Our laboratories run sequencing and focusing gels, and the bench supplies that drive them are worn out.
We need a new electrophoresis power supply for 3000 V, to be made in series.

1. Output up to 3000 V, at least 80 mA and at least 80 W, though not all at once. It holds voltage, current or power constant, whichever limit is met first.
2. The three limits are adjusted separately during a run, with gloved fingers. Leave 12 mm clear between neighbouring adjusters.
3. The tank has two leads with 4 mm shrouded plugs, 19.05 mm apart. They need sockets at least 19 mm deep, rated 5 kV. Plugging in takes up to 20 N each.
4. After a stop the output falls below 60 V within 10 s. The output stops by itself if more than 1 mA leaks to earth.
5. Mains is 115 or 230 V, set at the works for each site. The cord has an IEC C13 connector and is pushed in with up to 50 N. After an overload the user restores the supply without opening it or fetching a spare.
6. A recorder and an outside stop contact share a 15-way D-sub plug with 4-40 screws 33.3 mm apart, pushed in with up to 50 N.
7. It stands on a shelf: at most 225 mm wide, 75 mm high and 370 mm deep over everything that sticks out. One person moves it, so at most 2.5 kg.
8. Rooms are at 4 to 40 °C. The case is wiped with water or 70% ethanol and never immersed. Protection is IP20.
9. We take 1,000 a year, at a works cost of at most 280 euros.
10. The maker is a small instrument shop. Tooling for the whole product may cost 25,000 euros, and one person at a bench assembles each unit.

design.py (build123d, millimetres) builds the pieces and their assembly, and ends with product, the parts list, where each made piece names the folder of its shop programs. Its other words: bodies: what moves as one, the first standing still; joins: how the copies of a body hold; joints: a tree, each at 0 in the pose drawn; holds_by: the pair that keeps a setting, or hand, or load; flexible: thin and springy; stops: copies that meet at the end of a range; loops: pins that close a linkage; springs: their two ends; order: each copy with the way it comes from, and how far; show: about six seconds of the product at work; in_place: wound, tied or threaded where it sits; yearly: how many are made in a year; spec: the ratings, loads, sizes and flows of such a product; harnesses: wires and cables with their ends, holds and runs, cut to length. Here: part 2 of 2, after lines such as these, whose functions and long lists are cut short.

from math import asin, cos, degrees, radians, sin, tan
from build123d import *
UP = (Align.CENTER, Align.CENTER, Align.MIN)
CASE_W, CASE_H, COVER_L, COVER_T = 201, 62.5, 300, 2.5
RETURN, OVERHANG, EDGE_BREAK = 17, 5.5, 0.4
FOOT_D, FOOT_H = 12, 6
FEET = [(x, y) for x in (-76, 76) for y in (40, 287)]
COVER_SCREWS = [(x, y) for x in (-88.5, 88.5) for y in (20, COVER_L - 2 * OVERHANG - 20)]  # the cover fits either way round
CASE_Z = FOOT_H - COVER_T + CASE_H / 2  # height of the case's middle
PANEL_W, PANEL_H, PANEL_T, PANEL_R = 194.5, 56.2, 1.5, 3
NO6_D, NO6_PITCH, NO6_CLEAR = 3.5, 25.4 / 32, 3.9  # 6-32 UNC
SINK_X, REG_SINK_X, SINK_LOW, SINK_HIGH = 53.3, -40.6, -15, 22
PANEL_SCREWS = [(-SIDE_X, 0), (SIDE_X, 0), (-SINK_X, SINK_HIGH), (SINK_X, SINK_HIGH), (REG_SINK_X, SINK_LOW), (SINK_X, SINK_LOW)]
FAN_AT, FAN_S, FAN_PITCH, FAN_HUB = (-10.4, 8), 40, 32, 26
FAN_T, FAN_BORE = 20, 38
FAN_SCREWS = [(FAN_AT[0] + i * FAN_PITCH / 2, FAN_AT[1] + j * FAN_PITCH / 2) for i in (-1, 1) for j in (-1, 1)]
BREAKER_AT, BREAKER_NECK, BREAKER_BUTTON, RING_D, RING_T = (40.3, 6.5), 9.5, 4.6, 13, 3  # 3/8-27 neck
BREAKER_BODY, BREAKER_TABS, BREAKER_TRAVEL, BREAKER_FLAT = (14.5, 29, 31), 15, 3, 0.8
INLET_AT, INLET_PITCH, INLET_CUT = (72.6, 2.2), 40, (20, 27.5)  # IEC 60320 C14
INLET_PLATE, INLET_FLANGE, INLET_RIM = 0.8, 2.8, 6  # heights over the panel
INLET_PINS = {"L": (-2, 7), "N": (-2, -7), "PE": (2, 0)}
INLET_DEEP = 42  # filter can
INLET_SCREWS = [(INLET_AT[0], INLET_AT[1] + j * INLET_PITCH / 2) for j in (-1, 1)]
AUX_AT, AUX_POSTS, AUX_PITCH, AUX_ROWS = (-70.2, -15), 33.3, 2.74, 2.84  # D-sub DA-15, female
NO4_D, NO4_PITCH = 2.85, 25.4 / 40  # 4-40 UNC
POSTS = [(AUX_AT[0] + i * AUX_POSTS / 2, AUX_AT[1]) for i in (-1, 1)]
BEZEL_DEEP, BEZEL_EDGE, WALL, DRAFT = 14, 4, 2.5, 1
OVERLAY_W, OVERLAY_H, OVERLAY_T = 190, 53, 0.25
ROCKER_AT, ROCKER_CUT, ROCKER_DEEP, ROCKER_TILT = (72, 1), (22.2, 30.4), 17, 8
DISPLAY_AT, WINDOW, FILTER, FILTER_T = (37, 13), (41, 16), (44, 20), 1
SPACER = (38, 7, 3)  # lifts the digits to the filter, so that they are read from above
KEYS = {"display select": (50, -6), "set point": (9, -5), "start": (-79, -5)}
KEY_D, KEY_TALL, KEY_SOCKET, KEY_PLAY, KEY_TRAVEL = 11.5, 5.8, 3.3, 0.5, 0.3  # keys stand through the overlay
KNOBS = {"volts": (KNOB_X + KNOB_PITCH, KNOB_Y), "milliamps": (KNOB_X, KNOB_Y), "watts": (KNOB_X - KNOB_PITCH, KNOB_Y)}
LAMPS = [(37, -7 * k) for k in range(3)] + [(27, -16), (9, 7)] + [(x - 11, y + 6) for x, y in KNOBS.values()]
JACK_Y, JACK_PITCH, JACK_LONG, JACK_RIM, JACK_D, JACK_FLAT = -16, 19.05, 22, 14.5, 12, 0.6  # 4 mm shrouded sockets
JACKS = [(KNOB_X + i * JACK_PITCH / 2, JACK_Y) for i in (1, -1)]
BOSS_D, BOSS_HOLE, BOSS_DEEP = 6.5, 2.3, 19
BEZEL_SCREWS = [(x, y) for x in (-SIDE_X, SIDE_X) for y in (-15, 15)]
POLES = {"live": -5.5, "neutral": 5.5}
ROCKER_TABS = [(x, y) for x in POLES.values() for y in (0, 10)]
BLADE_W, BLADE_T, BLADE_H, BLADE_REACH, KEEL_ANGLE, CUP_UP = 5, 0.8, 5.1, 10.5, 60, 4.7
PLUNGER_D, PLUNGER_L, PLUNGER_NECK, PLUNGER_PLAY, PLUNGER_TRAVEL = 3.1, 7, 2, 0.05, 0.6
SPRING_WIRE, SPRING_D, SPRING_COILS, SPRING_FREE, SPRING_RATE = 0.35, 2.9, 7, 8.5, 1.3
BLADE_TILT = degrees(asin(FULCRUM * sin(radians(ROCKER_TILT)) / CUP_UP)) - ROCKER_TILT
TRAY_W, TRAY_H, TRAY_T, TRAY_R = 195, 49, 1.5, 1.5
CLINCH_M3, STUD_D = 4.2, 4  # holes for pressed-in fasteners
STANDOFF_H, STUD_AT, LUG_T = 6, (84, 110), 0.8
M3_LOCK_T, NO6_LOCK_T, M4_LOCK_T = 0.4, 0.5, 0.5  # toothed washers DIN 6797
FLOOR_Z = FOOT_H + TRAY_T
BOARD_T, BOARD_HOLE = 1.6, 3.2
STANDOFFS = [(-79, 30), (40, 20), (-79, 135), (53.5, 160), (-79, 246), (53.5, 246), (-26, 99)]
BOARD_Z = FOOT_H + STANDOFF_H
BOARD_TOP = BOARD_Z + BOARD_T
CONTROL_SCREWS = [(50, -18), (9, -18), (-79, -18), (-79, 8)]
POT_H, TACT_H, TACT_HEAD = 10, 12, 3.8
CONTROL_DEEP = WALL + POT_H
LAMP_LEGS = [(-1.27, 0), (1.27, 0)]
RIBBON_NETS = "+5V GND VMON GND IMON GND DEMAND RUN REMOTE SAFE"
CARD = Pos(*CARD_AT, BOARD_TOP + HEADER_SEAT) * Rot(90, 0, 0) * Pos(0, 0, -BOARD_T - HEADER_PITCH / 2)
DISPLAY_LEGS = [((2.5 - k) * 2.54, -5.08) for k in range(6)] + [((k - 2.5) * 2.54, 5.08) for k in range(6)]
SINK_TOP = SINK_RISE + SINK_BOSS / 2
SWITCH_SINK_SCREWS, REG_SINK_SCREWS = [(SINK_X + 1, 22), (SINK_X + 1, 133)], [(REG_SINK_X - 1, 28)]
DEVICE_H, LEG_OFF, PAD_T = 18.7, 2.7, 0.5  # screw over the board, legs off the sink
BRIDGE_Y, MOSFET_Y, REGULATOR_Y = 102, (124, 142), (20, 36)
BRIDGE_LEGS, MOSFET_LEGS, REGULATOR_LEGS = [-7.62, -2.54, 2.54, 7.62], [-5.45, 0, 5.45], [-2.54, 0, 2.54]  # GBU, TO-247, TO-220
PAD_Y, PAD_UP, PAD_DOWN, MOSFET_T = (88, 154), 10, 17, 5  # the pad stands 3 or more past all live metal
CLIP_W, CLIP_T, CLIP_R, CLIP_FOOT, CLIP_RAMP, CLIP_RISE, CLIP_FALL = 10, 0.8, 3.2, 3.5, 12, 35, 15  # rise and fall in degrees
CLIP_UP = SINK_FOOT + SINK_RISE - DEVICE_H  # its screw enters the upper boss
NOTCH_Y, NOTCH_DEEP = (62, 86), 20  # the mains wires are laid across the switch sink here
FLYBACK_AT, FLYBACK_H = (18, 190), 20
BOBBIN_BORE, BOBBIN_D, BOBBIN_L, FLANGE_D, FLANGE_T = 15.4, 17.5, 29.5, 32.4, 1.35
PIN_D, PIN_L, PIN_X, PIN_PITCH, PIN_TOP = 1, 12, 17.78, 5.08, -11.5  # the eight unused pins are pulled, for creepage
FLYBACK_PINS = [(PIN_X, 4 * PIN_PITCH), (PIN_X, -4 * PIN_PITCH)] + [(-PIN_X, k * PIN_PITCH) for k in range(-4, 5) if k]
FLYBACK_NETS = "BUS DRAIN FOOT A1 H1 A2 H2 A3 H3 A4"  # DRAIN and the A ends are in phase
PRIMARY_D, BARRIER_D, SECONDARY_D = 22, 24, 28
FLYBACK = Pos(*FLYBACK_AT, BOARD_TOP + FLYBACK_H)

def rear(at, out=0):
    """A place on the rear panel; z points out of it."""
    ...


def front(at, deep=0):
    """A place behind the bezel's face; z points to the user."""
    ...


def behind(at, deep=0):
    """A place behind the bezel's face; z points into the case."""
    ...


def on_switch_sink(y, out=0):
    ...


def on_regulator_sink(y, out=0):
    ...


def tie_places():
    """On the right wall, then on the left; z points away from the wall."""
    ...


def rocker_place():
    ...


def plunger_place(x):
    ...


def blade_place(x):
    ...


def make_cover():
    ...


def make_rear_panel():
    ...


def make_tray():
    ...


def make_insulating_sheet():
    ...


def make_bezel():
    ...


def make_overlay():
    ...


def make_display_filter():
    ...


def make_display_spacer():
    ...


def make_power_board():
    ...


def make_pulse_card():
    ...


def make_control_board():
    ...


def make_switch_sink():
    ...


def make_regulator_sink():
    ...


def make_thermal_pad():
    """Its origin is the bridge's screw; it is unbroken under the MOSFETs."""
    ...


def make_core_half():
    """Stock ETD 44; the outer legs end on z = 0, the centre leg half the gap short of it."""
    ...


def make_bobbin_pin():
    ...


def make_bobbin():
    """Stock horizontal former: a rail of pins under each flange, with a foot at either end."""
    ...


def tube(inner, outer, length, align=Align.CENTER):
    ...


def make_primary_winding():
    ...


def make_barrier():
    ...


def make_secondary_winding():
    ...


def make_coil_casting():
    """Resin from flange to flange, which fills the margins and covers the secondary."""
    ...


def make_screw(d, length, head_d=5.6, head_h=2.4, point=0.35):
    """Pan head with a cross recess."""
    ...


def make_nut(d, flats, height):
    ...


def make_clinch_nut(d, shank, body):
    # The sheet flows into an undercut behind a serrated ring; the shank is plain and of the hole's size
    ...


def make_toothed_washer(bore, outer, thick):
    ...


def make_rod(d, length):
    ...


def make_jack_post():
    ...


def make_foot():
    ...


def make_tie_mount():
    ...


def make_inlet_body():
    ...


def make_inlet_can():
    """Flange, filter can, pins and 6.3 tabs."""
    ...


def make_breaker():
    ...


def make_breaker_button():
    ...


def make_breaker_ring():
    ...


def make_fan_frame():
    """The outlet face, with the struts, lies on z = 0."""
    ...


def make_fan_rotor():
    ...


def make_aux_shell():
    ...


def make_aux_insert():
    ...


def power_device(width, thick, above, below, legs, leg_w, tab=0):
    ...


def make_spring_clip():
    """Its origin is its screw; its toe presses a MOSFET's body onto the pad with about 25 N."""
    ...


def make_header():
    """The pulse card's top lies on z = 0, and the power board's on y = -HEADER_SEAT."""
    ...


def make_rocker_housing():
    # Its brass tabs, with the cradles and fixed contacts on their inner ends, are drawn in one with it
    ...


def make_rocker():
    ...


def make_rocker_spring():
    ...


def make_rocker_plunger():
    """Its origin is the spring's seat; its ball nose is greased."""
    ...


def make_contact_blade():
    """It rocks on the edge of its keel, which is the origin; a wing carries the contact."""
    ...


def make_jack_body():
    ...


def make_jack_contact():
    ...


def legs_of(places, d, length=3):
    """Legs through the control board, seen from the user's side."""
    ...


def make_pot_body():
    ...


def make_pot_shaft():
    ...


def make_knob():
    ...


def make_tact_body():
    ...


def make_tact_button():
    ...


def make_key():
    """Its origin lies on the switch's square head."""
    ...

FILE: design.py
def make_lamp():
    with BuildPart() as lamp:
        Cylinder(2, POT_H - 1, align=UP)  # spacer and flange
        Cylinder(1.5, CONTROL_DEEP + 1.5, align=UP)
        fillet(lamp.edges().group_by(Axis.Z)[-1], 1.4)
        add(legs_of(LAMP_LEGS, 0.6))
    return lamp.part


def make_display_body():
    with BuildPart() as body:
        Box(40.2, 12.8, 7, align=UP)
        add(legs_of(DISPLAY_LEGS, 0.5, 6))
    return body.part


def make_display_digits():
    with BuildPart() as digits:
        with BuildSketch(Plane.XY.offset(7)):
            with GridLocations(10, 0, 4, 1):
                with GridLocations(0, 4.5, 1, 3):
                    SlotOverall(3.8, 0.9)
                with GridLocations(4.8, 4.5, 2, 2):
                    SlotOverall(3.8, 0.9, rotation=90)
        extrude(amount=0.2)
    return digits.part


if __name__ == "__main__":
    coil = FLYBACK * Rot(0, 90, 0)
    flipped, knob_zero = Rot(180, 0, 0), Rot(0, 0, -30)
    m3x6, m3x8, m3x25 = [make_screw(3, length) for length in (6, 8, 25)]
    no6, tapping = make_screw(NO6_D, 9.5, 6.9, 2.5), make_screw(2.9, 9.5, 5.5, 2.4, 2.3)
    m3_nut, jack_nut, pot_nut = make_nut(3, 5.5, 2.4), make_nut(JACK_D, 14, 3), make_nut(7, 10, 2)
    m3_clinch, no6_nut, clip = make_clinch_nut(3, CLINCH_M3, 6.3), make_nut(NO6_D, 6.35, 2.4), make_spring_clip()
    no6_lock, m4_lock = make_toothed_washer(3.7, 7, NO6_LOCK_T), make_toothed_washer(4.3, 8, M4_LOCK_T)
    standoff, m3_lock = tube(3, CLINCH_M3, STANDOFF_H, UP), make_toothed_washer(3.2, 6, M3_LOCK_T)
    mosfet, regulator = power_device(15.9, MOSFET_T, 6.2, 14.7, MOSFET_LEGS, 1.2), power_device(10, 4.5, 2.8, 12.8, REGULATOR_LEGS, 0.8, 1.3)
    foot, tie_mount, post, pin, core = make_foot(), make_tie_mount(), make_jack_post(), make_bobbin_pin(), make_core_half()
    jack, contact, lamp, key, knob = make_jack_body(), make_jack_contact(), make_lamp(), make_key(), make_knob()
    pot, shaft, tact, button = make_pot_body(), make_pot_shaft(), make_tact_body(), make_tact_button()
    assembly = Compound(children=[
        Pos(0, 0, FOOT_H) * make_tray(),  # Tray-1
        Pos(0, -OVERHANG, FOOT_H - COVER_T) * make_cover(),  # Cover-1
        *[Pos(x, y, FOOT_H - COVER_T) * flipped * m3x6 for x, y in COVER_SCREWS],  # Cover screw
        *[Pos(x, y, FLOOR_Z) * m3_clinch for x, y in COVER_SCREWS],  # Floor nut
        *[rear(at, -PANEL_T - TRAY_T) * flipped * no6_lock for at in PANEL_SCREWS[:2]],  # Tab washer
        *[rear(at, -PANEL_T - TRAY_T - NO6_LOCK_T) * flipped * Rot(0, 0, 30) * no6_nut for at in PANEL_SCREWS[:2]],  # Tab nut
        *[Pos(x, y, FOOT_H) * standoff for x, y in STANDOFFS],  # Standoff
        *[Pos(x, y) * foot for x, y in FEET],  # Foot
        *[place * tie_mount for place in tie_places()],  # Tie mount
        Pos(*STUD_AT, FOOT_H) * make_rod(STUD_D, 12),  # Earth stud-1
        *[Pos(*STUD_AT, FLOOR_Z + z) * m4_lock for z in (0, M4_LOCK_T + LUG_T)],  # Earth washer
        Pos(*STUD_AT, FLOOR_Z + LUG_T + 2 * M4_LOCK_T) * make_nut(STUD_D, 7, 3.2),  # Earth nut-1
        Pos(0, 0, FLOOR_Z) * make_insulating_sheet(),  # Insulating sheet-1
        Pos(0, 0, BOARD_Z) * make_power_board(),  # Power board-1
        *[Pos(x, y, BOARD_TOP) * m3x6 for x, y in STANDOFFS],  # Board screw
        CARD * make_pulse_card(),  # Pulse card-1
        CARD * Pos(0, 0, BOARD_T) * make_header(),  # Card header-1
        rear((SINK_X, SINK_LOW), -PANEL_T) * make_switch_sink(),  # Switch sink-1
        rear((REG_SINK_X, SINK_LOW), -PANEL_T) * make_regulator_sink(),  # Regulator sink-1
        *[Pos(x, y, BOARD_Z) * flipped * m3x8 for x, y in SWITCH_SINK_SCREWS + REG_SINK_SCREWS],  # Sink screw
        on_switch_sink(BRIDGE_Y) * make_thermal_pad(),  # Thermal pad-1
        *[on_switch_sink(y, PAD_T) * mosfet for y in MOSFET_Y],  # MOSFET
        *[on_switch_sink(y) * Pos(0, CLIP_UP) * clip for y in MOSFET_Y],  # Spring clip
        *[on_switch_sink(y, CLIP_T) * Pos(0, CLIP_UP) * m3x8 for y in MOSFET_Y],  # MOSFET screw
        on_switch_sink(BRIDGE_Y, PAD_T) * power_device(22, 3.5, 3.8, 14.7, BRIDGE_LEGS, 1.2),  # Bridge rectifier-1
        on_switch_sink(BRIDGE_Y, PAD_T + 3.5) * m3x8,  # Bridge screw-1
        on_regulator_sink(REGULATOR_Y[0]) * regulator,  # 8 V regulator-1
        on_regulator_sink(REGULATOR_Y[1]) * regulator,  # 5 V regulator-1
        *[on_regulator_sink(y, 1.3) * m3x6 for y in REGULATOR_Y],  # Regulator screw
        FLYBACK * make_bobbin(),  # Bobbin-1
        *[FLYBACK * Pos(x, y, PIN_TOP) * pin for x, y in FLYBACK_PINS],  # Bobbin pin
        coil * make_primary_winding(),  # Primary winding-1
        coil * make_barrier(),  # Barrier-1
        coil * make_secondary_winding(),  # Secondary winding-1
        FLYBACK * make_coil_casting(),  # Coil casting-1
        *[FLYBACK * Rot(0, turn, 0) * core for turn in (90, -90)],  # Core half
        rear((0, 0)) * make_rear_panel(),  # Rear panel-1
        *[rear(at) * no6 for at in PANEL_SCREWS],  # Panel screw
        rear(INLET_AT) * make_inlet_body(),  # Mains inlet-1
        rear(INLET_AT) * make_inlet_can(),  # Inlet filter-1
        *[rear(at, INLET_FLANGE) * m3x8 for at in INLET_SCREWS],  # Inlet screw
        *[rear(at, -PANEL_T) * flipped * m3_lock for at in INLET_SCREWS],  # Inlet washer
        *[rear(at, -PANEL_T - M3_LOCK_T) * flipped * m3_nut for at in INLET_SCREWS],  # Inlet nut
        rear(BREAKER_AT) * make_breaker(),  # Circuit breaker-1
        rear(BREAKER_AT) * make_breaker_button(),  # Breaker button-1
        rear(BREAKER_AT) * make_breaker_ring(),  # Breaker ring-1
        rear(FAN_AT, -PANEL_T) * make_fan_frame(),  # Fan frame-1
        rear(FAN_AT, -PANEL_T) * make_fan_rotor(),  # Fan rotor-1
        *[rear(at) * m3x25 for at in FAN_SCREWS],  # Fan screw
        *[rear(at, -PANEL_T - FAN_T) * flipped * m3_lock for at in FAN_SCREWS],  # Fan washer
        *[rear(at, -PANEL_T - FAN_T - M3_LOCK_T) * flipped * m3_nut for at in FAN_SCREWS],  # Fan nut
        rear(AUX_AT, -PANEL_T) * make_aux_shell(),  # Aux shell-1
        rear(AUX_AT, -PANEL_T) * make_aux_insert(),  # Aux socket-1
        *[rear(at) * post for at in POSTS],  # Jack post
        behind((0, 0)) * make_bezel(),  # Bezel-1
        *[behind(at, BOSS_DEEP + TRAY_T) * tapping for at in BEZEL_SCREWS],  # Bezel screw
        behind((0, 0), -OVERLAY_T) * make_overlay(),  # Overlay-1
        behind(DISPLAY_AT) * make_display_filter(),  # Display filter-1
        behind((0, 0), CONTROL_DEEP) * make_control_board(),  # Control board-1
        *[behind(at, CONTROL_DEEP + BOARD_T) * tapping for at in CONTROL_SCREWS],  # Control screw
        front(DISPLAY_AT, CONTROL_DEEP) * make_display_spacer(),  # Display spacer-1
        front(DISPLAY_AT, CONTROL_DEEP - SPACER[2]) * make_display_body(),  # Display-1
        front(DISPLAY_AT, CONTROL_DEEP - SPACER[2]) * make_display_digits(),  # Display LED digits-1
        *[front(at, CONTROL_DEEP) * lamp for at in LAMPS],  # LED
        *[front(at, CONTROL_DEEP) * tact for at in KEYS.values()],  # Key switch
        *[front(at, CONTROL_DEEP - TACT_H) * button for at in KEYS.values()],  # Key plunger
        *[front(at, CONTROL_DEEP - TACT_H) * key for at in KEYS.values()],  # Key
        *[front(at, CONTROL_DEEP) * pot for at in KNOBS.values()],  # Potentiometer
        *[front(at, WALL) * knob_zero * shaft for at in KNOBS.values()],  # Potentiometer shaft
        *[front(at) * pot_nut for at in KNOBS.values()],  # Potentiometer nut
        *[front(at, -1) * knob_zero * knob for at in KNOBS.values()],  # Knob
        front(ROCKER_AT, -OVERLAY_T) * make_rocker_housing(),  # Power switch-1
        rocker_place() * make_rocker(),  # Rocker-1
        *[plunger_place(x) * make_rocker_spring() for x in POLES.values()],  # Rocker spring
        *[plunger_place(x) * make_rocker_plunger() for x in POLES.values()],  # Rocker plunger
        *[blade_place(x) * make_contact_blade() for x in POLES.values()],  # Contact blade
        front(JACKS[0]) * Rot(0, 0, 180) * jack,  # Black jack-1
        front(JACKS[1]) * Rot(0, 0, 180) * jack,  # Red jack-1
        *[front(at) * contact for at in JACKS],  # Jack contact
        *[behind(at, WALL) * jack_nut for at in JACKS],  # Jack nut
    ])


def copies(name, count):
    return [f"{name}-{k}" for k in range(1, count + 1)]


def made(folder, material, finish, **more):
    return {"folder": folder, "material": material, "finish": finish, **more}


def bought(name, material, finish, grams, *threads):
    """A thread is (male, d, pitch, from z, to z), with its x after these if it is off the axis."""
    listed = [{"male": male, "d": d, "pitch": pitch, "from": [sum(x), 0, z0], "to": [sum(x), 0, z1]} for male, d, pitch, z0, z1, *x in threads]
    return {"bought": name, "material": material, "finish": finish, "grams": grams, **({"threads": listed} if threads else {})}


def put(names, way, travel=30):
    return {"put": names, "from": way, "travel": travel}


def point(place, x=0, y=0, z=0):
    return [round(v, 2) for v in (place * Pos(x, y, z)).position]


def act(name, grip, place, by, curve, start=0, **more):
    return {"act": name, "from": start, "grip": grip, "at": point(place), "hold": "Cover-1", "by": [by], "curve": curve, "source": "usual values of such bought parts", **more}


def key_press(name, k):
    top = front(KEYS[name], CONTROL_DEEP - TACT_H - KEY_TALL + KEY_SOCKET)
    return act("key press", f"Key-{k}", top, "the bought switch's dome", [[0, 0.5], [0.18, 2.6], [0.25, 1.4], [KEY_TRAVEL, 3]], joint=name, to=KEY_TRAVEL)


def tabs(on, out, size=6.3, **pins):
    """Push-on receptacles on a unit's tabs."""
    return {"on": on, "by": f"spade {size}", "at": [round(sum(v) / len(pins), 2) for v in zip(*pins.values())], "out": out, "pins": pins}


def winding_lead(k, net, length):
    """From where it leaves the resin to pin k: the primary's through a slot in the former, the secondary's under the coil."""
    (x, y), z = FLYBACK_PINS[k - 1], 2.2 - FLYBACK_H
    if x > 0:
        winding, wire, amps, out = "Primary winding-1", "AWG22 PTFE", 1.05, Vector(0, -y, 0).normalized()
        start, ahead, way = Vector(BOBBIN_L / 2 + 0.5, -out.Y * PIN_PITCH / 2, 0.5 - PRIMARY_D / 2), Vector(1, 0, -2), (x, y / 7, z)
    else:
        winding, wire, amps, out = "Secondary winding-1", "AWG30 PTFE", 0.17, Vector(1, 0, 0)
        start = Vector(0, y, z).normalized() * FLANGE_D / 2
        ahead, way = Vector(0.6 * x, y, z) - start, (0.6 * x, y, z)
    ends = {"coil": {"on": winding, "by": "lead", "at": point(FLYBACK, *start), "out": point(Pos(ahead))},
            "pin": {"on": f"Bobbin pin-{k}", "by": "solder", "at": point(FLYBACK * Pos(out * PIN_D / 2), x, y, z), "out": point(Pos(out))}}
    return {"name": f"Winding lead {k}", "after": "Secondary winding-1", "ends": ends, "wires": [[net, "coil.1", "pin.1", wire, amps]],
            "runs": [{"via": ["coil", length, point(FLYBACK, *way), "pin"], "dressed": True}]}


ABOVE, BELOW, REAR, FRONT, LEFT, RIGHT = [0, 0, 1], [0, 0, -1], [0, -1, 0], [0, 1, 0], [-1, 0, 0], [1, 0, 0]
INLET = "IEC C14 inlet with mains filter, 250 V 6 A, screwed, 6.3 mm tabs"
BREAKER = "thermal circuit breaker 250 V 3 A, push to reset, 3/8 in neck"
FAN = "axial fan 40 x 40 x 20, 12 V 1 W, 13 m3/h"
AUX = "D-sub socket DA-15, right angle, 4-40 inserts"
SWITCH = ("snap-in rocker switch 25 x 32, two poles, 250 V 16 A, 5 N, with its compression springs: "
          f"wire {SPRING_WIRE}, {SPRING_COILS} active coils, free length {SPRING_FREE}, {SPRING_RATE} N/mm")
JACK = "4 mm socket, high-voltage safety type, hole 12.2 mm, 10 A, 5000 V"
POT = "board potentiometer 10k linear, 300 degrees, M7 bush, 6 mm D shaft"
TACT = "tactile switch 12 x 12 x 12 with a square head, 2.6 N"
DISPLAY = "LED display, four digits of 10 mm, red, common cathode"
FORMER = "coil former ETD 44, horizontal, 18 pins at 5.08, rows 35.56 apart"
M3_LOCK = "toothed lock washer DIN 6797 A, M3"
WINDINGS = ["Primary winding-1", "Barrier-1", "Secondary winding-1"]
TIE_MOUNTS = copies("Tie mount", len(tie_places()))
DEVICES = ["Bridge rectifier-1", "MOSFET-1", "MOSFET-2", "8 V regulator-1", "5 V regulator-1"]
CONTROLS = ["Display-1", *copies("LED", 8), *copies("Key switch", 3), *copies("Potentiometer", 3)]
ROCKER_SPRINGS, PLUNGERS, BLADES = [copies(name, len(POLES)) for name in ("Rocker spring", "Rocker plunger", "Contact blade")]
PLUNGER_AXIS = [0, cos(radians(ROCKER_TILT)), -sin(radians(ROCKER_TILT))]
INLET_TAB = {name: point(rear(INLET_AT), x, y, -INLET_DEEP - 6) for name, (x, y) in INLET_PINS.items()}
BREAKER_TAB = [point(rear(BREAKER_AT), 0, j * BREAKER_TABS / 2, -PANEL_T - BREAKER_BODY[2] - 6) for j in (1, -1)]
ROCKER_TAB = [point(front(ROCKER_AT, -OVERLAY_T), x, y, -ROCKER_DEEP - 6) for x, y in ROCKER_TABS]
JACK_TAB = [point(front(at), 0, 0, -JACK_LONG - 6) for at in JACKS]
MAINS_AMPS, LIVE, NEUTRAL = 2.4, "0.75 mm2 brown", "0.75 mm2 blue"

CROSS_Y, CROSS_Z = sum(NOTCH_Y) / 2, CASE_Z + SINK_LOW + SINK_TOP - NOTCH_DEEP + 7
TIES = {f"tie{k}": {"tie": name, "at": point(place, 0, 0, 7.6), "along": FRONT} for k, (name, place) in enumerate(zip(TIE_MOUNTS, tie_places()), 1)}

HARNESSES = [
    {"name": "Earth", "after": "Earth washer-1",
     "ends": {"inlet": tabs("Inlet filter-1", FRONT, PE=INLET_TAB["PE"]),
              "stud": {"on": "Earth stud-1", "by": "ring M4", "at": [*STUD_AT, FLOOR_Z + M4_LOCK_T], "out": REAR, "row": ABOVE}},
     "runs": [["inlet", 60, [84, 76, 26], "stud"]],
     "wires": [["PE", "inlet.PE", "stud.1", "0.75 mm2 green-yellow"]]},
    {"name": "Live link", "after": "Tie mount-1",
     "ends": {"inlet": tabs("Inlet filter-1", FRONT, L=INLET_TAB["L"]), "breaker": tabs("Circuit breaker-1", FRONT, line=BREAKER_TAB[0])},
     "runs": [{"via": ["inlet", 62, [64, CROSS_Y - 2, CROSS_Z], [48, CROSS_Y - 2, CROSS_Z], "breaker"], "cover": "sleeve"}],
     "wires": [["L_IN", "inlet.L", "breaker.line", LIVE, MAINS_AMPS]]},
    {"name": "Mains", "after": "Tie mount-1",
     "ends": {"inlet": tabs("Inlet filter-1", FRONT, N=INLET_TAB["N"]), "breaker": tabs("Circuit breaker-1", FRONT, load=BREAKER_TAB[1]),
              "switch": tabs("Power switch-1", REAR, **dict(zip(["1", "1a", "2", "2a"], ROCKER_TAB))),
              "board": {"board": "Power board-1", "ref": "J1"}},
     "holds": {**{tie: TIES[tie] for tie in ("tie1", "tie2", "tie3")},
               "fork": {"at": [84, 102, 42], "along": FRONT}, "branch": {"at": [36, 68, 42], "along": FRONT}},
     "runs": [["inlet", 48, "fork"], ["fork", 22, "tie1", 56, "tie2", 56, "tie3", 50, "switch"],
              {"via": ["fork", 72, [68, CROSS_Y + 5, CROSS_Z], [48, CROSS_Y + 5, CROSS_Z], "branch"], "cover": "sleeve"},
              ["branch", 22, "breaker"], ["branch", 70, [33, 50, 50], [24, 32, 54], [22, 16, 46], "board"]],
     "wires": [["L_SAFE", "breaker.load", "switch.1", LIVE, MAINS_AMPS], ["N_IN", "inlet.N", "switch.2", NEUTRAL, MAINS_AMPS],
               ["L", "switch.1a", "board.1", LIVE, MAINS_AMPS], ["N", "switch.2a", "board.2", NEUTRAL, MAINS_AMPS]]},
    {"name": "Fan", "after": "Panel screw-1",
     "ends": {"fan": {"on": "Fan frame-1", "by": "lead", "at": point(rear(FAN_AT), -9.5, -18.3, -PANEL_T - FAN_T), "out": FRONT, "row": RIGHT, "pitch": 1.1},
              "board": {"board": "Power board-1", "ref": "J3"}},
     "runs": [["fan", 50, [-16, 36, 26], [-18, 42, 33], [-24, 37, 35], "board"]],
     "wires": [["+12V", "fan.1", "board.1", "AWG26 red", 0.09], ["GND", "fan.2", "board.2", "AWG26 black", 0.09]]},
    {"name": "Ribbon", "after": "Tie mount-1",
     "ends": {"power": {"board": "Power board-1", "ref": "J4", "exit": FRONT}, "control": {"board": "Control board-1", "ref": "J1", "exit": LEFT}},
     "holds": {tie: TIES[tie] for tie in ("tie4", "tie5")},
     "runs": [["power", 80, [-60, 152, 32], [-66, 164, 46], [-82, 172, 46], "tie4", 52, "tie5", 60, "control"]],
     "cables": [{"kind": "ribbon 10-way", "from": "power", "to": "control",
                 "cores": [[net, str(k), str(k), "grey", 0.1] for k, net in enumerate(RIBBON_NETS.split(), 1)]}]},
    {"name": "Output return", "after": "Tie mount-1",
     "ends": {"board": {"board": "Power board-1", "ref": "J5"}, "jack": tabs("Jack contact-1", REAR, 4.8, tab=JACK_TAB[0])},
     "runs": [["board", 145, [-30, 165, 40], [-24, 195, 42], [-26, 235, 32], "jack"]],
     "wires": [["RETURN", "board.1", "jack.tab", "AWG20 black silicone 5 kV", 0.1]]},
    {"name": "Output", "after": "Tie mount-1",
     "ends": {"board": {"board": "Power board-1", "ref": "J6"}, "jack": tabs("Jack contact-2", REAR, 4.8, tab=JACK_TAB[1])},
     "runs": [["board", 55, [-48, 240, 30], "jack"]],
     "wires": [["OUT", "board.1", "jack.tab", "AWG20 red silicone 5 kV", 0.1]]},
    *[winding_lead(k, net, length) for k, (net, length) in enumerate(zip(FLYBACK_NETS.split(), (22, 22, 21, 19, 18, 17, 17, 18, 19, 21)), 1)],
]

product = {
    "name": "Electrophoresis power supply, 3000 V",
    "yearly": 1000,
    "pieces": {
        "Cover": made("cover", "aluminium 5052-H32", "#1f3566 paint"),
        "Rear panel": made("rear_panel", "aluminium 5052-H32", "brushed aluminium"),
        "Tray": made("tray", "aluminium 5052-H32", "aluminium"),
        "Bezel": made("bezel", "ABS V0", "#e6dfcc plastic"),
        "Overlay": made("overlay", "polyester film", "#d8d6cf plastic"),
        "Display filter": made("display_filter", "PC", "clear red"),
        "Display spacer": made("display_spacer", "ABS", "black plastic"),
        "Insulating sheet": made("insulating_sheet", "polyester film", "white plastic"),
        "Power board": made("power_board", "FR4", "green"),
        "Pulse card": made("pulse_card", "FR4", "green"),
        "Control board": made("control_board", "FR4", "green"),
        "Switch sink": made("switch_sink", "aluminium 6063-T6", "aluminium"),
        "Regulator sink": made("regulator_sink", "aluminium 6063-T6", "aluminium"),
        "Thermal pad": made("thermal_pad", "silicone", "grey rubber"),
        "Primary winding": made("primary_winding", "copper winding", "copper"),
        "Barrier": made("barrier", "insulation winding", "yellow plastic"),
        "Secondary winding": made("secondary_winding", "copper winding", "copper"),
        "Coil casting": made("coil_casting", "cast epoxy", "#6b4226 plastic"),
        "Core half": bought("ferrite core half ETD 44, N87, gapped 0.38", "ceramic ferrite MnZn", "dark grey", 47),
        "Bobbin": bought(FORMER, "PBT-GF30 V0", "black plastic", 14),
        "Bobbin pin": bought(FORMER, "brass", "tin", 0.08),
        "Cover screw": {"bought": "ISO7045 M3x6"},
        "Board screw": {"bought": "ISO7045 M3x6"},
        "Regulator screw": {"bought": "ISO7045 M3x6"},
        "Sink screw": {"bought": "ISO7045 M3x8"},
        "Bridge screw": {"bought": "ISO7045 M3x8"},
        "MOSFET screw": {"bought": "ISO7045 M3x8"},
        "Inlet screw": {"bought": "ISO7045 M3x8", "finish": "blackened steel"},
        "Fan screw": {"bought": "ISO7045 M3x25"},
        "Bezel screw": {"bought": "TAPPING 2.9x9.5"},
        "Control screw": {"bought": "TAPPING 2.9x9.5"},
        "Inlet nut": {"bought": "ISO4032 M3"},
        "Fan nut": {"bought": "ISO4032 M3"},
        "Floor nut": {"bought": "CLINCH M3"},
        "Standoff": {"bought": "STANDOFF M3x6"},
        "Earth stud": {"bought": "STUD M4x12"},
        "Inlet washer": bought(M3_LOCK, "spring steel", "zinc steel", 0.05),
        "Fan washer": bought(M3_LOCK, "spring steel", "zinc steel", 0.05),
        "Earth washer": bought("toothed lock washer DIN 6797 A, M4", "spring steel", "zinc steel", 0.15),
        "Earth nut": {"bought": "ISO4032 M4"},
        "Panel screw": bought("pan head screw 6-32 x 3/8, cross recess", "steel", "zinc steel", 1.1, (True, NO6_D, NO6_PITCH, 0, -9.5)),
        "Tab washer": bought("toothed lock washer DIN 6797 A, M3.5", "spring steel", "zinc steel", 0.1),
        "Tab nut": bought("hexagon nut 6-32, small pattern", "steel", "zinc steel", 0.5, (False, NO6_D, NO6_PITCH, 0, 2.4)),
        "Jack post": bought("D-sub jack post 4-40", "brass", "nickel", 0.8, (True, NO4_D, NO4_PITCH, 0, -5)),
        "Foot": bought("stick-on rubber bumper 12 x 6", "polyurethane", "black rubber", 0.6),
        "Tie mount": bought("self-adhesive cable tie mount 19 x 19", "pa6", "white plastic", 0.8),
        "Mains inlet": bought(INLET, "pa6", "black plastic", 8),
        "Inlet filter": bought(INLET, "steel", "nickel", 35),
        "Circuit breaker": bought(BREAKER, "bakelite", "black plastic", 16, (True, BREAKER_NECK, 0.94, -PANEL_T, RING_T + 0.4)),
        "Breaker button": bought(BREAKER, "pa6", "black plastic", 0.3),

        "Breaker ring": bought("knurled panel nut 3/8-27", "brass", "nickel", 1.5, (False, BREAKER_NECK, 0.94, 0, RING_T)),
        "Fan frame": bought(FAN, "pbt, glass-filled", "black plastic", 16),
        "Fan rotor": bought(FAN, "pbt, glass-filled", "black plastic", 10),
        "Aux shell": bought(AUX, "steel", "nickel", 4),
        "Aux socket": bought(AUX, "pbt, glass-filled", "black plastic", 8, *[(False, NO4_D, NO4_PITCH, -1, -7, i * AUX_POSTS / 2) for i in (-1, 1)]),
        "Card header": bought("right-angle board-to-board header, 8 pins at 2.54, both tails 3 long", "brass", "black plastic", 0.5),
        "Spring clip": bought("screw-on transistor spring clip for TO-247, 25 N", "stainless spring steel 301", "stainless steel", 2.1) | {"flexible": True},
        "MOSFET": bought("power MOSFET 900 V 4.7 A, TO-247", "epoxy", "black plastic", 6),
        "Bridge rectifier": bought("bridge rectifier GBU8J, 600 V 8 A", "epoxy", "black plastic", 4),
        "8 V regulator": bought("voltage regulator L7808, TO-220", "epoxy", "black plastic", 2),
        "5 V regulator": bought("voltage regulator L7805, TO-220", "epoxy", "black plastic", 2),
        "Power switch": bought(SWITCH, "pa66", "black plastic", 9.6),
        "Rocker": bought(SWITCH, "pa66", "black plastic", 3.9),
        "Rocker spring": bought(SWITCH, "spring steel", "steel", 0.05),
        "Rocker plunger": bought(SWITCH, "pa66", "white plastic", 0.05),
        "Contact blade": bought(SWITCH, "copper", "silver", 0.9),
        "Black jack": bought(JACK, "pa6", "black plastic", 2.3, (True, JACK_D, 1, -JACK_LONG, 0)),
        "Red jack": bought(JACK, "pa6", "red plastic", 2.3, (True, JACK_D, 1, -JACK_LONG, 0)),
        "Jack contact": bought(JACK, "brass", "nickel", 2),
        "Jack nut": bought("thin panel nut M12x1, hexagon 14, nylon", "pa6", "white plastic", 0.3, (False, JACK_D, 1, 0, 3)),
        "Potentiometer": bought(POT, "zinc steel", "zinc steel", 3.4, (True, 7, 0.75, POT_H + 0.5, POT_H + 5)),
        "Potentiometer shaft": bought(POT, "aluminium", "aluminium", 1.1),
        "Potentiometer nut": bought("thin panel nut M7x0.75, hexagon 10, 2 thick, brass", "brass", "nickel", 0.7, (False, 7, 0.75, 0, 2)),
        "Knob": bought("push-on knob 15 x 16, six flutes, for a 6 mm D shaft", "abs", "matt black plastic", 1.9),
        "Key switch": bought(TACT, "pa6", "black plastic", 0.85),
        "Key plunger": bought(TACT, "pom", "grey plastic", 0.24),
        "Key": bought("round key cap 11.5 x 5.8 with a flange, for a 3.8 square head", "abs", "#1f3566 plastic", 0.5),
        "LED": bought("LED 3 mm, red, on a spacer", "epoxy", "red plastic", 0.3),
        "Display": bought(DISPLAY, "epoxy", "black plastic", 5),
        "Display LED digits": bought(DISPLAY, "epoxy", "red plastic", 0.1),
    },
    "bodies": {
        "case": ["Tray-1"], "rocker": ["Rocker-1"], "fan": ["Fan rotor-1"], "reset": ["Breaker button-1"],
        **{f"{pole} plunger": [name] for pole, name in zip(POLES, PLUNGERS)},
        **{f"{pole} blade": [name] for pole, name in zip(POLES, BLADES)},
        **{name: [f"Key-{k}", f"Key plunger-{k}"] for k, name in enumerate(KEYS, 1)},
        **{name: [f"Knob-{k}", f"Potentiometer shaft-{k}"] for k, name in enumerate(KNOBS, 1)},
    },
    "joins": [
        *[[name, "Tray-1", "press"] for name in [*copies("Floor nut", 4), *copies("Standoff", len(STANDOFFS)), "Earth stud-1"]],
        *[[name, "Tray-1", "glue"] for name in [*copies("Foot", 4), *TIE_MOUNTS, "Insulating sheet-1"]],
        *[[outer, inner, "glue"] for inner, outer in zip(["Bobbin-1", *WINDINGS], WINDINGS)],  # wound tight and soaked with resin
        *[["Coil casting-1", name, "overmould"] for name in ["Bobbin-1", *WINDINGS]],
        ["Core half-1", "Core half-2", "glue"], ["Core half-1", "Bobbin-1", "glue"], ["Bobbin-1", "Power board-1", "glue"],
        *[[name, "Power board-1", "solder"] for name in [*copies("Bobbin pin", 10), *DEVICES, "Aux socket-1", "Card header-1"]],
        ["Card header-1", "Pulse card-1", "solder"],
        *[[name, "Control board-1", "solder"] for name in CONTROLS],
        ["Display spacer-1", "Display-1", "glue"], ["Overlay-1", "Bezel-1", "glue"], ["Power switch-1", "Bezel-1", "snap"],
        ["Display LED digits-1", "Display-1", "glue"],  # cast in the bought display
        *[[f"Key-{k}", f"Key plunger-{k}", "press"] for k in (1, 2, 3)],
        *[[f"Knob-{k}", f"Potentiometer shaft-{k}", "press"] for k in (1, 2, 3)],  # the bought knob's ribs are left out
    ],
    "joints": [
        {"name": "power", "type": "hinge", "on": "case", "moves": "rocker", "at": point(rocker_place()), "axis": RIGHT,
         "range": [0, 2 * ROCKER_TILT], "holds_by": [PLUNGERS[0], BLADES[0]]},
        *[{"name": f"{pole} plunger", "type": "slide", "on": "rocker", "moves": f"{pole} plunger", "at": point(plunger_place(x)),
           "axis": PLUNGER_AXIS, "range": [0, PLUNGER_TRAVEL]} for pole, x in POLES.items()],
        *[{"name": f"{pole} blade", "type": "hinge", "on": "case", "moves": f"{pole} blade", "at": point(blade_place(x)),
           "axis": LEFT, "range": [0, 2 * BLADE_TILT]} for pole, x in POLES.items()],
        {"name": "fan", "type": "hinge", "on": "case", "moves": "fan", "at": point(rear(FAN_AT)), "axis": REAR},
        {"name": "reset", "type": "slide", "on": "case", "moves": "reset", "at": point(rear(BREAKER_AT)), "axis": FRONT, "range": [-BREAKER_TRAVEL, 0]},
        *[{"name": name, "type": "slide", "on": "case", "moves": name, "at": point(front(at)), "axis": REAR, "range": [0, KEY_TRAVEL]} for name, at in KEYS.items()],
        *[{"name": name, "type": "hinge", "on": "case", "moves": name, "at": point(front(at)), "axis": REAR, "range": [0, 300],
           "holds_by": [f"Potentiometer shaft-{k}", f"Potentiometer-{k}"]} for k, (name, at) in enumerate(KNOBS.items(), 1)],
    ],
    "stops": [{"joint": "power", "at": at, "between": [BLADES[0], "Power switch-1"]} for at in (0, 2 * ROCKER_TILT)],
    "loops": [{"between": [f"{pole} blade", f"{pole} plunger"], "type": "ball", "at": point(blade_place(x), z=CUP_UP), "axis": PLUNGER_AXIS}
              for pole, x in POLES.items()],
    "springs": [{"copy": name, "from": [f"{pole} plunger", point(plunger_place(x))], "to": ["rocker", point(rocker_place(), x)]}
                for name, (pole, x) in zip(ROCKER_SPRINGS, POLES.items())],
    "order": [
        {"put": ["Tray-1"]},
        put([*copies("Standoff", len(STANDOFFS)), "Earth stud-1", *copies("Foot", 4)], BELOW),
        put(copies("Floor nut", 4), ABOVE, 10),
        put(["Insulating sheet-1"], ABOVE, 60),
        {"group": "controls", "steps": [
            {"put": ["Control board-1"]}, put(["Display spacer-1"], FRONT), put(["Display-1", "Display LED digits-1"], FRONT), put(copies("LED", 8), FRONT),
            *[put([f"{fixed}-{k}", f"{moving}-{k}"], FRONT) for k in (1, 2, 3) for fixed, moving in (("Key switch", "Key plunger"), ("Potentiometer", "Potentiometer shaft"))],
            put(copies("Key", 3), FRONT)]},
        {"group": "front", "steps": [
            {"put": ["Bezel-1"]}, put(["Display filter-1"], FRONT), put(["Overlay-1"], FRONT),
            put(["Black jack-1", "Jack contact-1"], FRONT, 40), put(["Red jack-1", "Jack contact-2"], FRONT, 40), put(copies("Jack nut", 2), REAR, 40),
            put(["@controls"], REAR, 55), put(copies("Control screw", 4), REAR), put(copies("Potentiometer nut", 3), FRONT),
            put(copies("Knob", 3), FRONT), put(["Power switch-1", "Rocker-1", *ROCKER_SPRINGS, *PLUNGERS, *BLADES], FRONT, 40)]},
        put(["@front"], FRONT, 50),
        put(copies("Bezel screw", 4), REAR, COVER_L),  # the tray is empty and open at the rear, so a long driver lies on their axes
        {"group": "flyback", "steps": [
            {"put": ["Bobbin-1", *copies("Bobbin pin", 10)]},
            *[{"put": [name], "in_place": "wound"} for name in WINDINGS], {"put": ["Coil casting-1"], "in_place": "poured"},
            put(["Core half-1"], LEFT, 40), put(["Core half-2"], RIGHT, 40)]},
        {"group": "switches", "steps": [
            {"put": ["Switch sink-1"]}, put(["Thermal pad-1"], LEFT), put(DEVICES[:1], LEFT), put(["Bridge screw-1"], LEFT)]},
        {"group": "regulators", "steps": [{"put": ["Regulator sink-1"]}, put(DEVICES[3:], RIGHT), put(copies("Regulator screw", 2), RIGHT)]},
        {"group": "card", "steps": [{"put": ["Pulse card-1"]}, put(["Card header-1"], REAR)]},  # tried on a bench supply before it meets the mains
        {"group": "power", "steps": [
            {"put": ["Power board-1"]}, put(["Aux socket-1", "Aux shell-1"], ABOVE), put(["@card"], ABOVE, 50),
            put(["@flyback"], ABOVE, 50), put(["@switches"], ABOVE, 60),
            put(["@regulators"], ABOVE, 60), put(copies("Sink screw", 3), BELOW),
            put(copies("MOSFET", 2), ABOVE, 60), put(copies("Spring clip", 2), ABOVE, 50), put(copies("MOSFET screw", 2), LEFT)]},  # soldered once clamped
        {"put": ["@power"], "path": [[0, 0, 2.5], [0, 14, 0], [0, 0, 60]]},
        {"group": "rear", "steps": [
            {"put": ["Rear panel-1"]}, put(["Mains inlet-1", "Inlet filter-1"], REAR, 60), put(["Circuit breaker-1", "Breaker button-1"], FRONT),
            put(["Fan frame-1", "Fan rotor-1"], FRONT), put([*copies("Inlet screw", 2), *copies("Fan screw", 4), "Breaker ring-1"], REAR),
            put([*copies("Inlet washer", 2), *copies("Fan washer", 4)], FRONT, 10), put([*copies("Inlet nut", 2), *copies("Fan nut", 4)], FRONT, 10)]},
        put(copies("Board screw", len(STANDOFFS)), ABOVE, 60),
        put(["@rear"], REAR, 70),
        put([*copies("Panel screw", 6), *copies("Jack post", 2)], REAR),
        put(copies("Tab washer", 2), FRONT, 10),
        put(copies("Tab nut", 2), FRONT, 10),
        put(["Earth washer-1"], ABOVE, 15),  # under the lug, where its teeth cut the oxide
        put(["Earth washer-2"], ABOVE, 15),
        put(["Earth nut-1"], ABOVE, 15),
        put(TIE_MOUNTS, ABOVE, 40),
        put(["Cover-1"], REAR, COVER_L + 10),
        put(copies("Cover screw", 4), BELOW),
    ],
    "harnesses": HARNESSES,
    "show": [
        {"move": {"power": 2 * ROCKER_TILT}, "seconds": 0.5},
        {"light": True, "seconds": 0.5},
        {"move": {"set point": KEY_TRAVEL}, "seconds": 0.3},
        {"move": {"set point": 0, "volts": 250, "milliamps": 150, "watts": 200, "fan": 1440}, "seconds": 2, "steady": True},
        {"move": {"start": KEY_TRAVEL, "fan": 1660}, "seconds": 0.3, "steady": True},
        {"move": {"start": 0, "fan": 3400}, "seconds": 2.4, "steady": True},
    ],
    "spec": {
        "size": [CASE_W, 331, CASE_Z + CASE_H / 2], "grams": 2200, "volts": 115, "watts": 130, "ip": 20,
        "mates": [["Jack contact-2", "4 mm socket"]], "meets": ["water", "ethanol"], "range_c": [4, 40],
        "loads": [{"on": "Mains inlet-1", "newtons": 50, "way": FRONT}, {"on": "Aux socket-1", "newtons": 50, "way": FRONT},
                  {"on": "Red jack-1", "newtons": 20, "way": REAR}],
        "acts": [
            act("plug in the mains cord", "Mains inlet-1", rear(INLET_AT, INLET_RIM), "the cord's sprung contacts", [[0, 0], [2, 15], [5, 35], [16, 30]],
                mate="IEC C13 plug", to=16),
            act("plug in the auxiliary lead", "Aux socket-1", rear(AUX_AT, 4.8), "fifteen sprung contacts", [[0, 0], [2, 35], [6, 25]],
                mate="D-sub DA-15 plug", to=6),
            act("plug in a tank lead", "Jack contact-2", front(JACKS[1], -2.5), "the plug's lantern spring", [[0, 0], [5, 2], [8, 15], [20, 10]],
                mate="4 mm plug", to=20),
            {"act": "switch on", "joint": "power", "from": 0, "to": 2 * ROCKER_TILT, "grip": "Rocker-1", "at": point(rocker_place(), 0, -10, 2.8),
             "hold": "Cover-1", "by": [*ROCKER_SPRINGS, *[list(pair) for pair in zip(PLUNGERS, BLADES)]],
             "curve": [[0, 5.2], [4, 2.6], [8, 0.5], [9, 0], [12, -1.5], [15.8, -3.1], [16, 0]], "source": "worked"},
            key_press("set point", 2),
            act("set a limit", "Knob-1", front(KNOBS["volts"], -10) * Pos(7.5, 0), "wiper and grease of the bought potentiometer",
                [[0, 12], [5, 10], [295, 10], [300, 20]], joint="volts", to=300),
            key_press("start", 3),
            key_press("display select", 1),
            act("reset the breaker", "Breaker button-1", rear(BREAKER_AT, RING_T + 2), "the bought breaker's latch spring",
                [[-3, 5], [-0.5, 15], [0, 10]], joint="reset", start=-BREAKER_TRAVEL, to=0),
        ],
    },
}
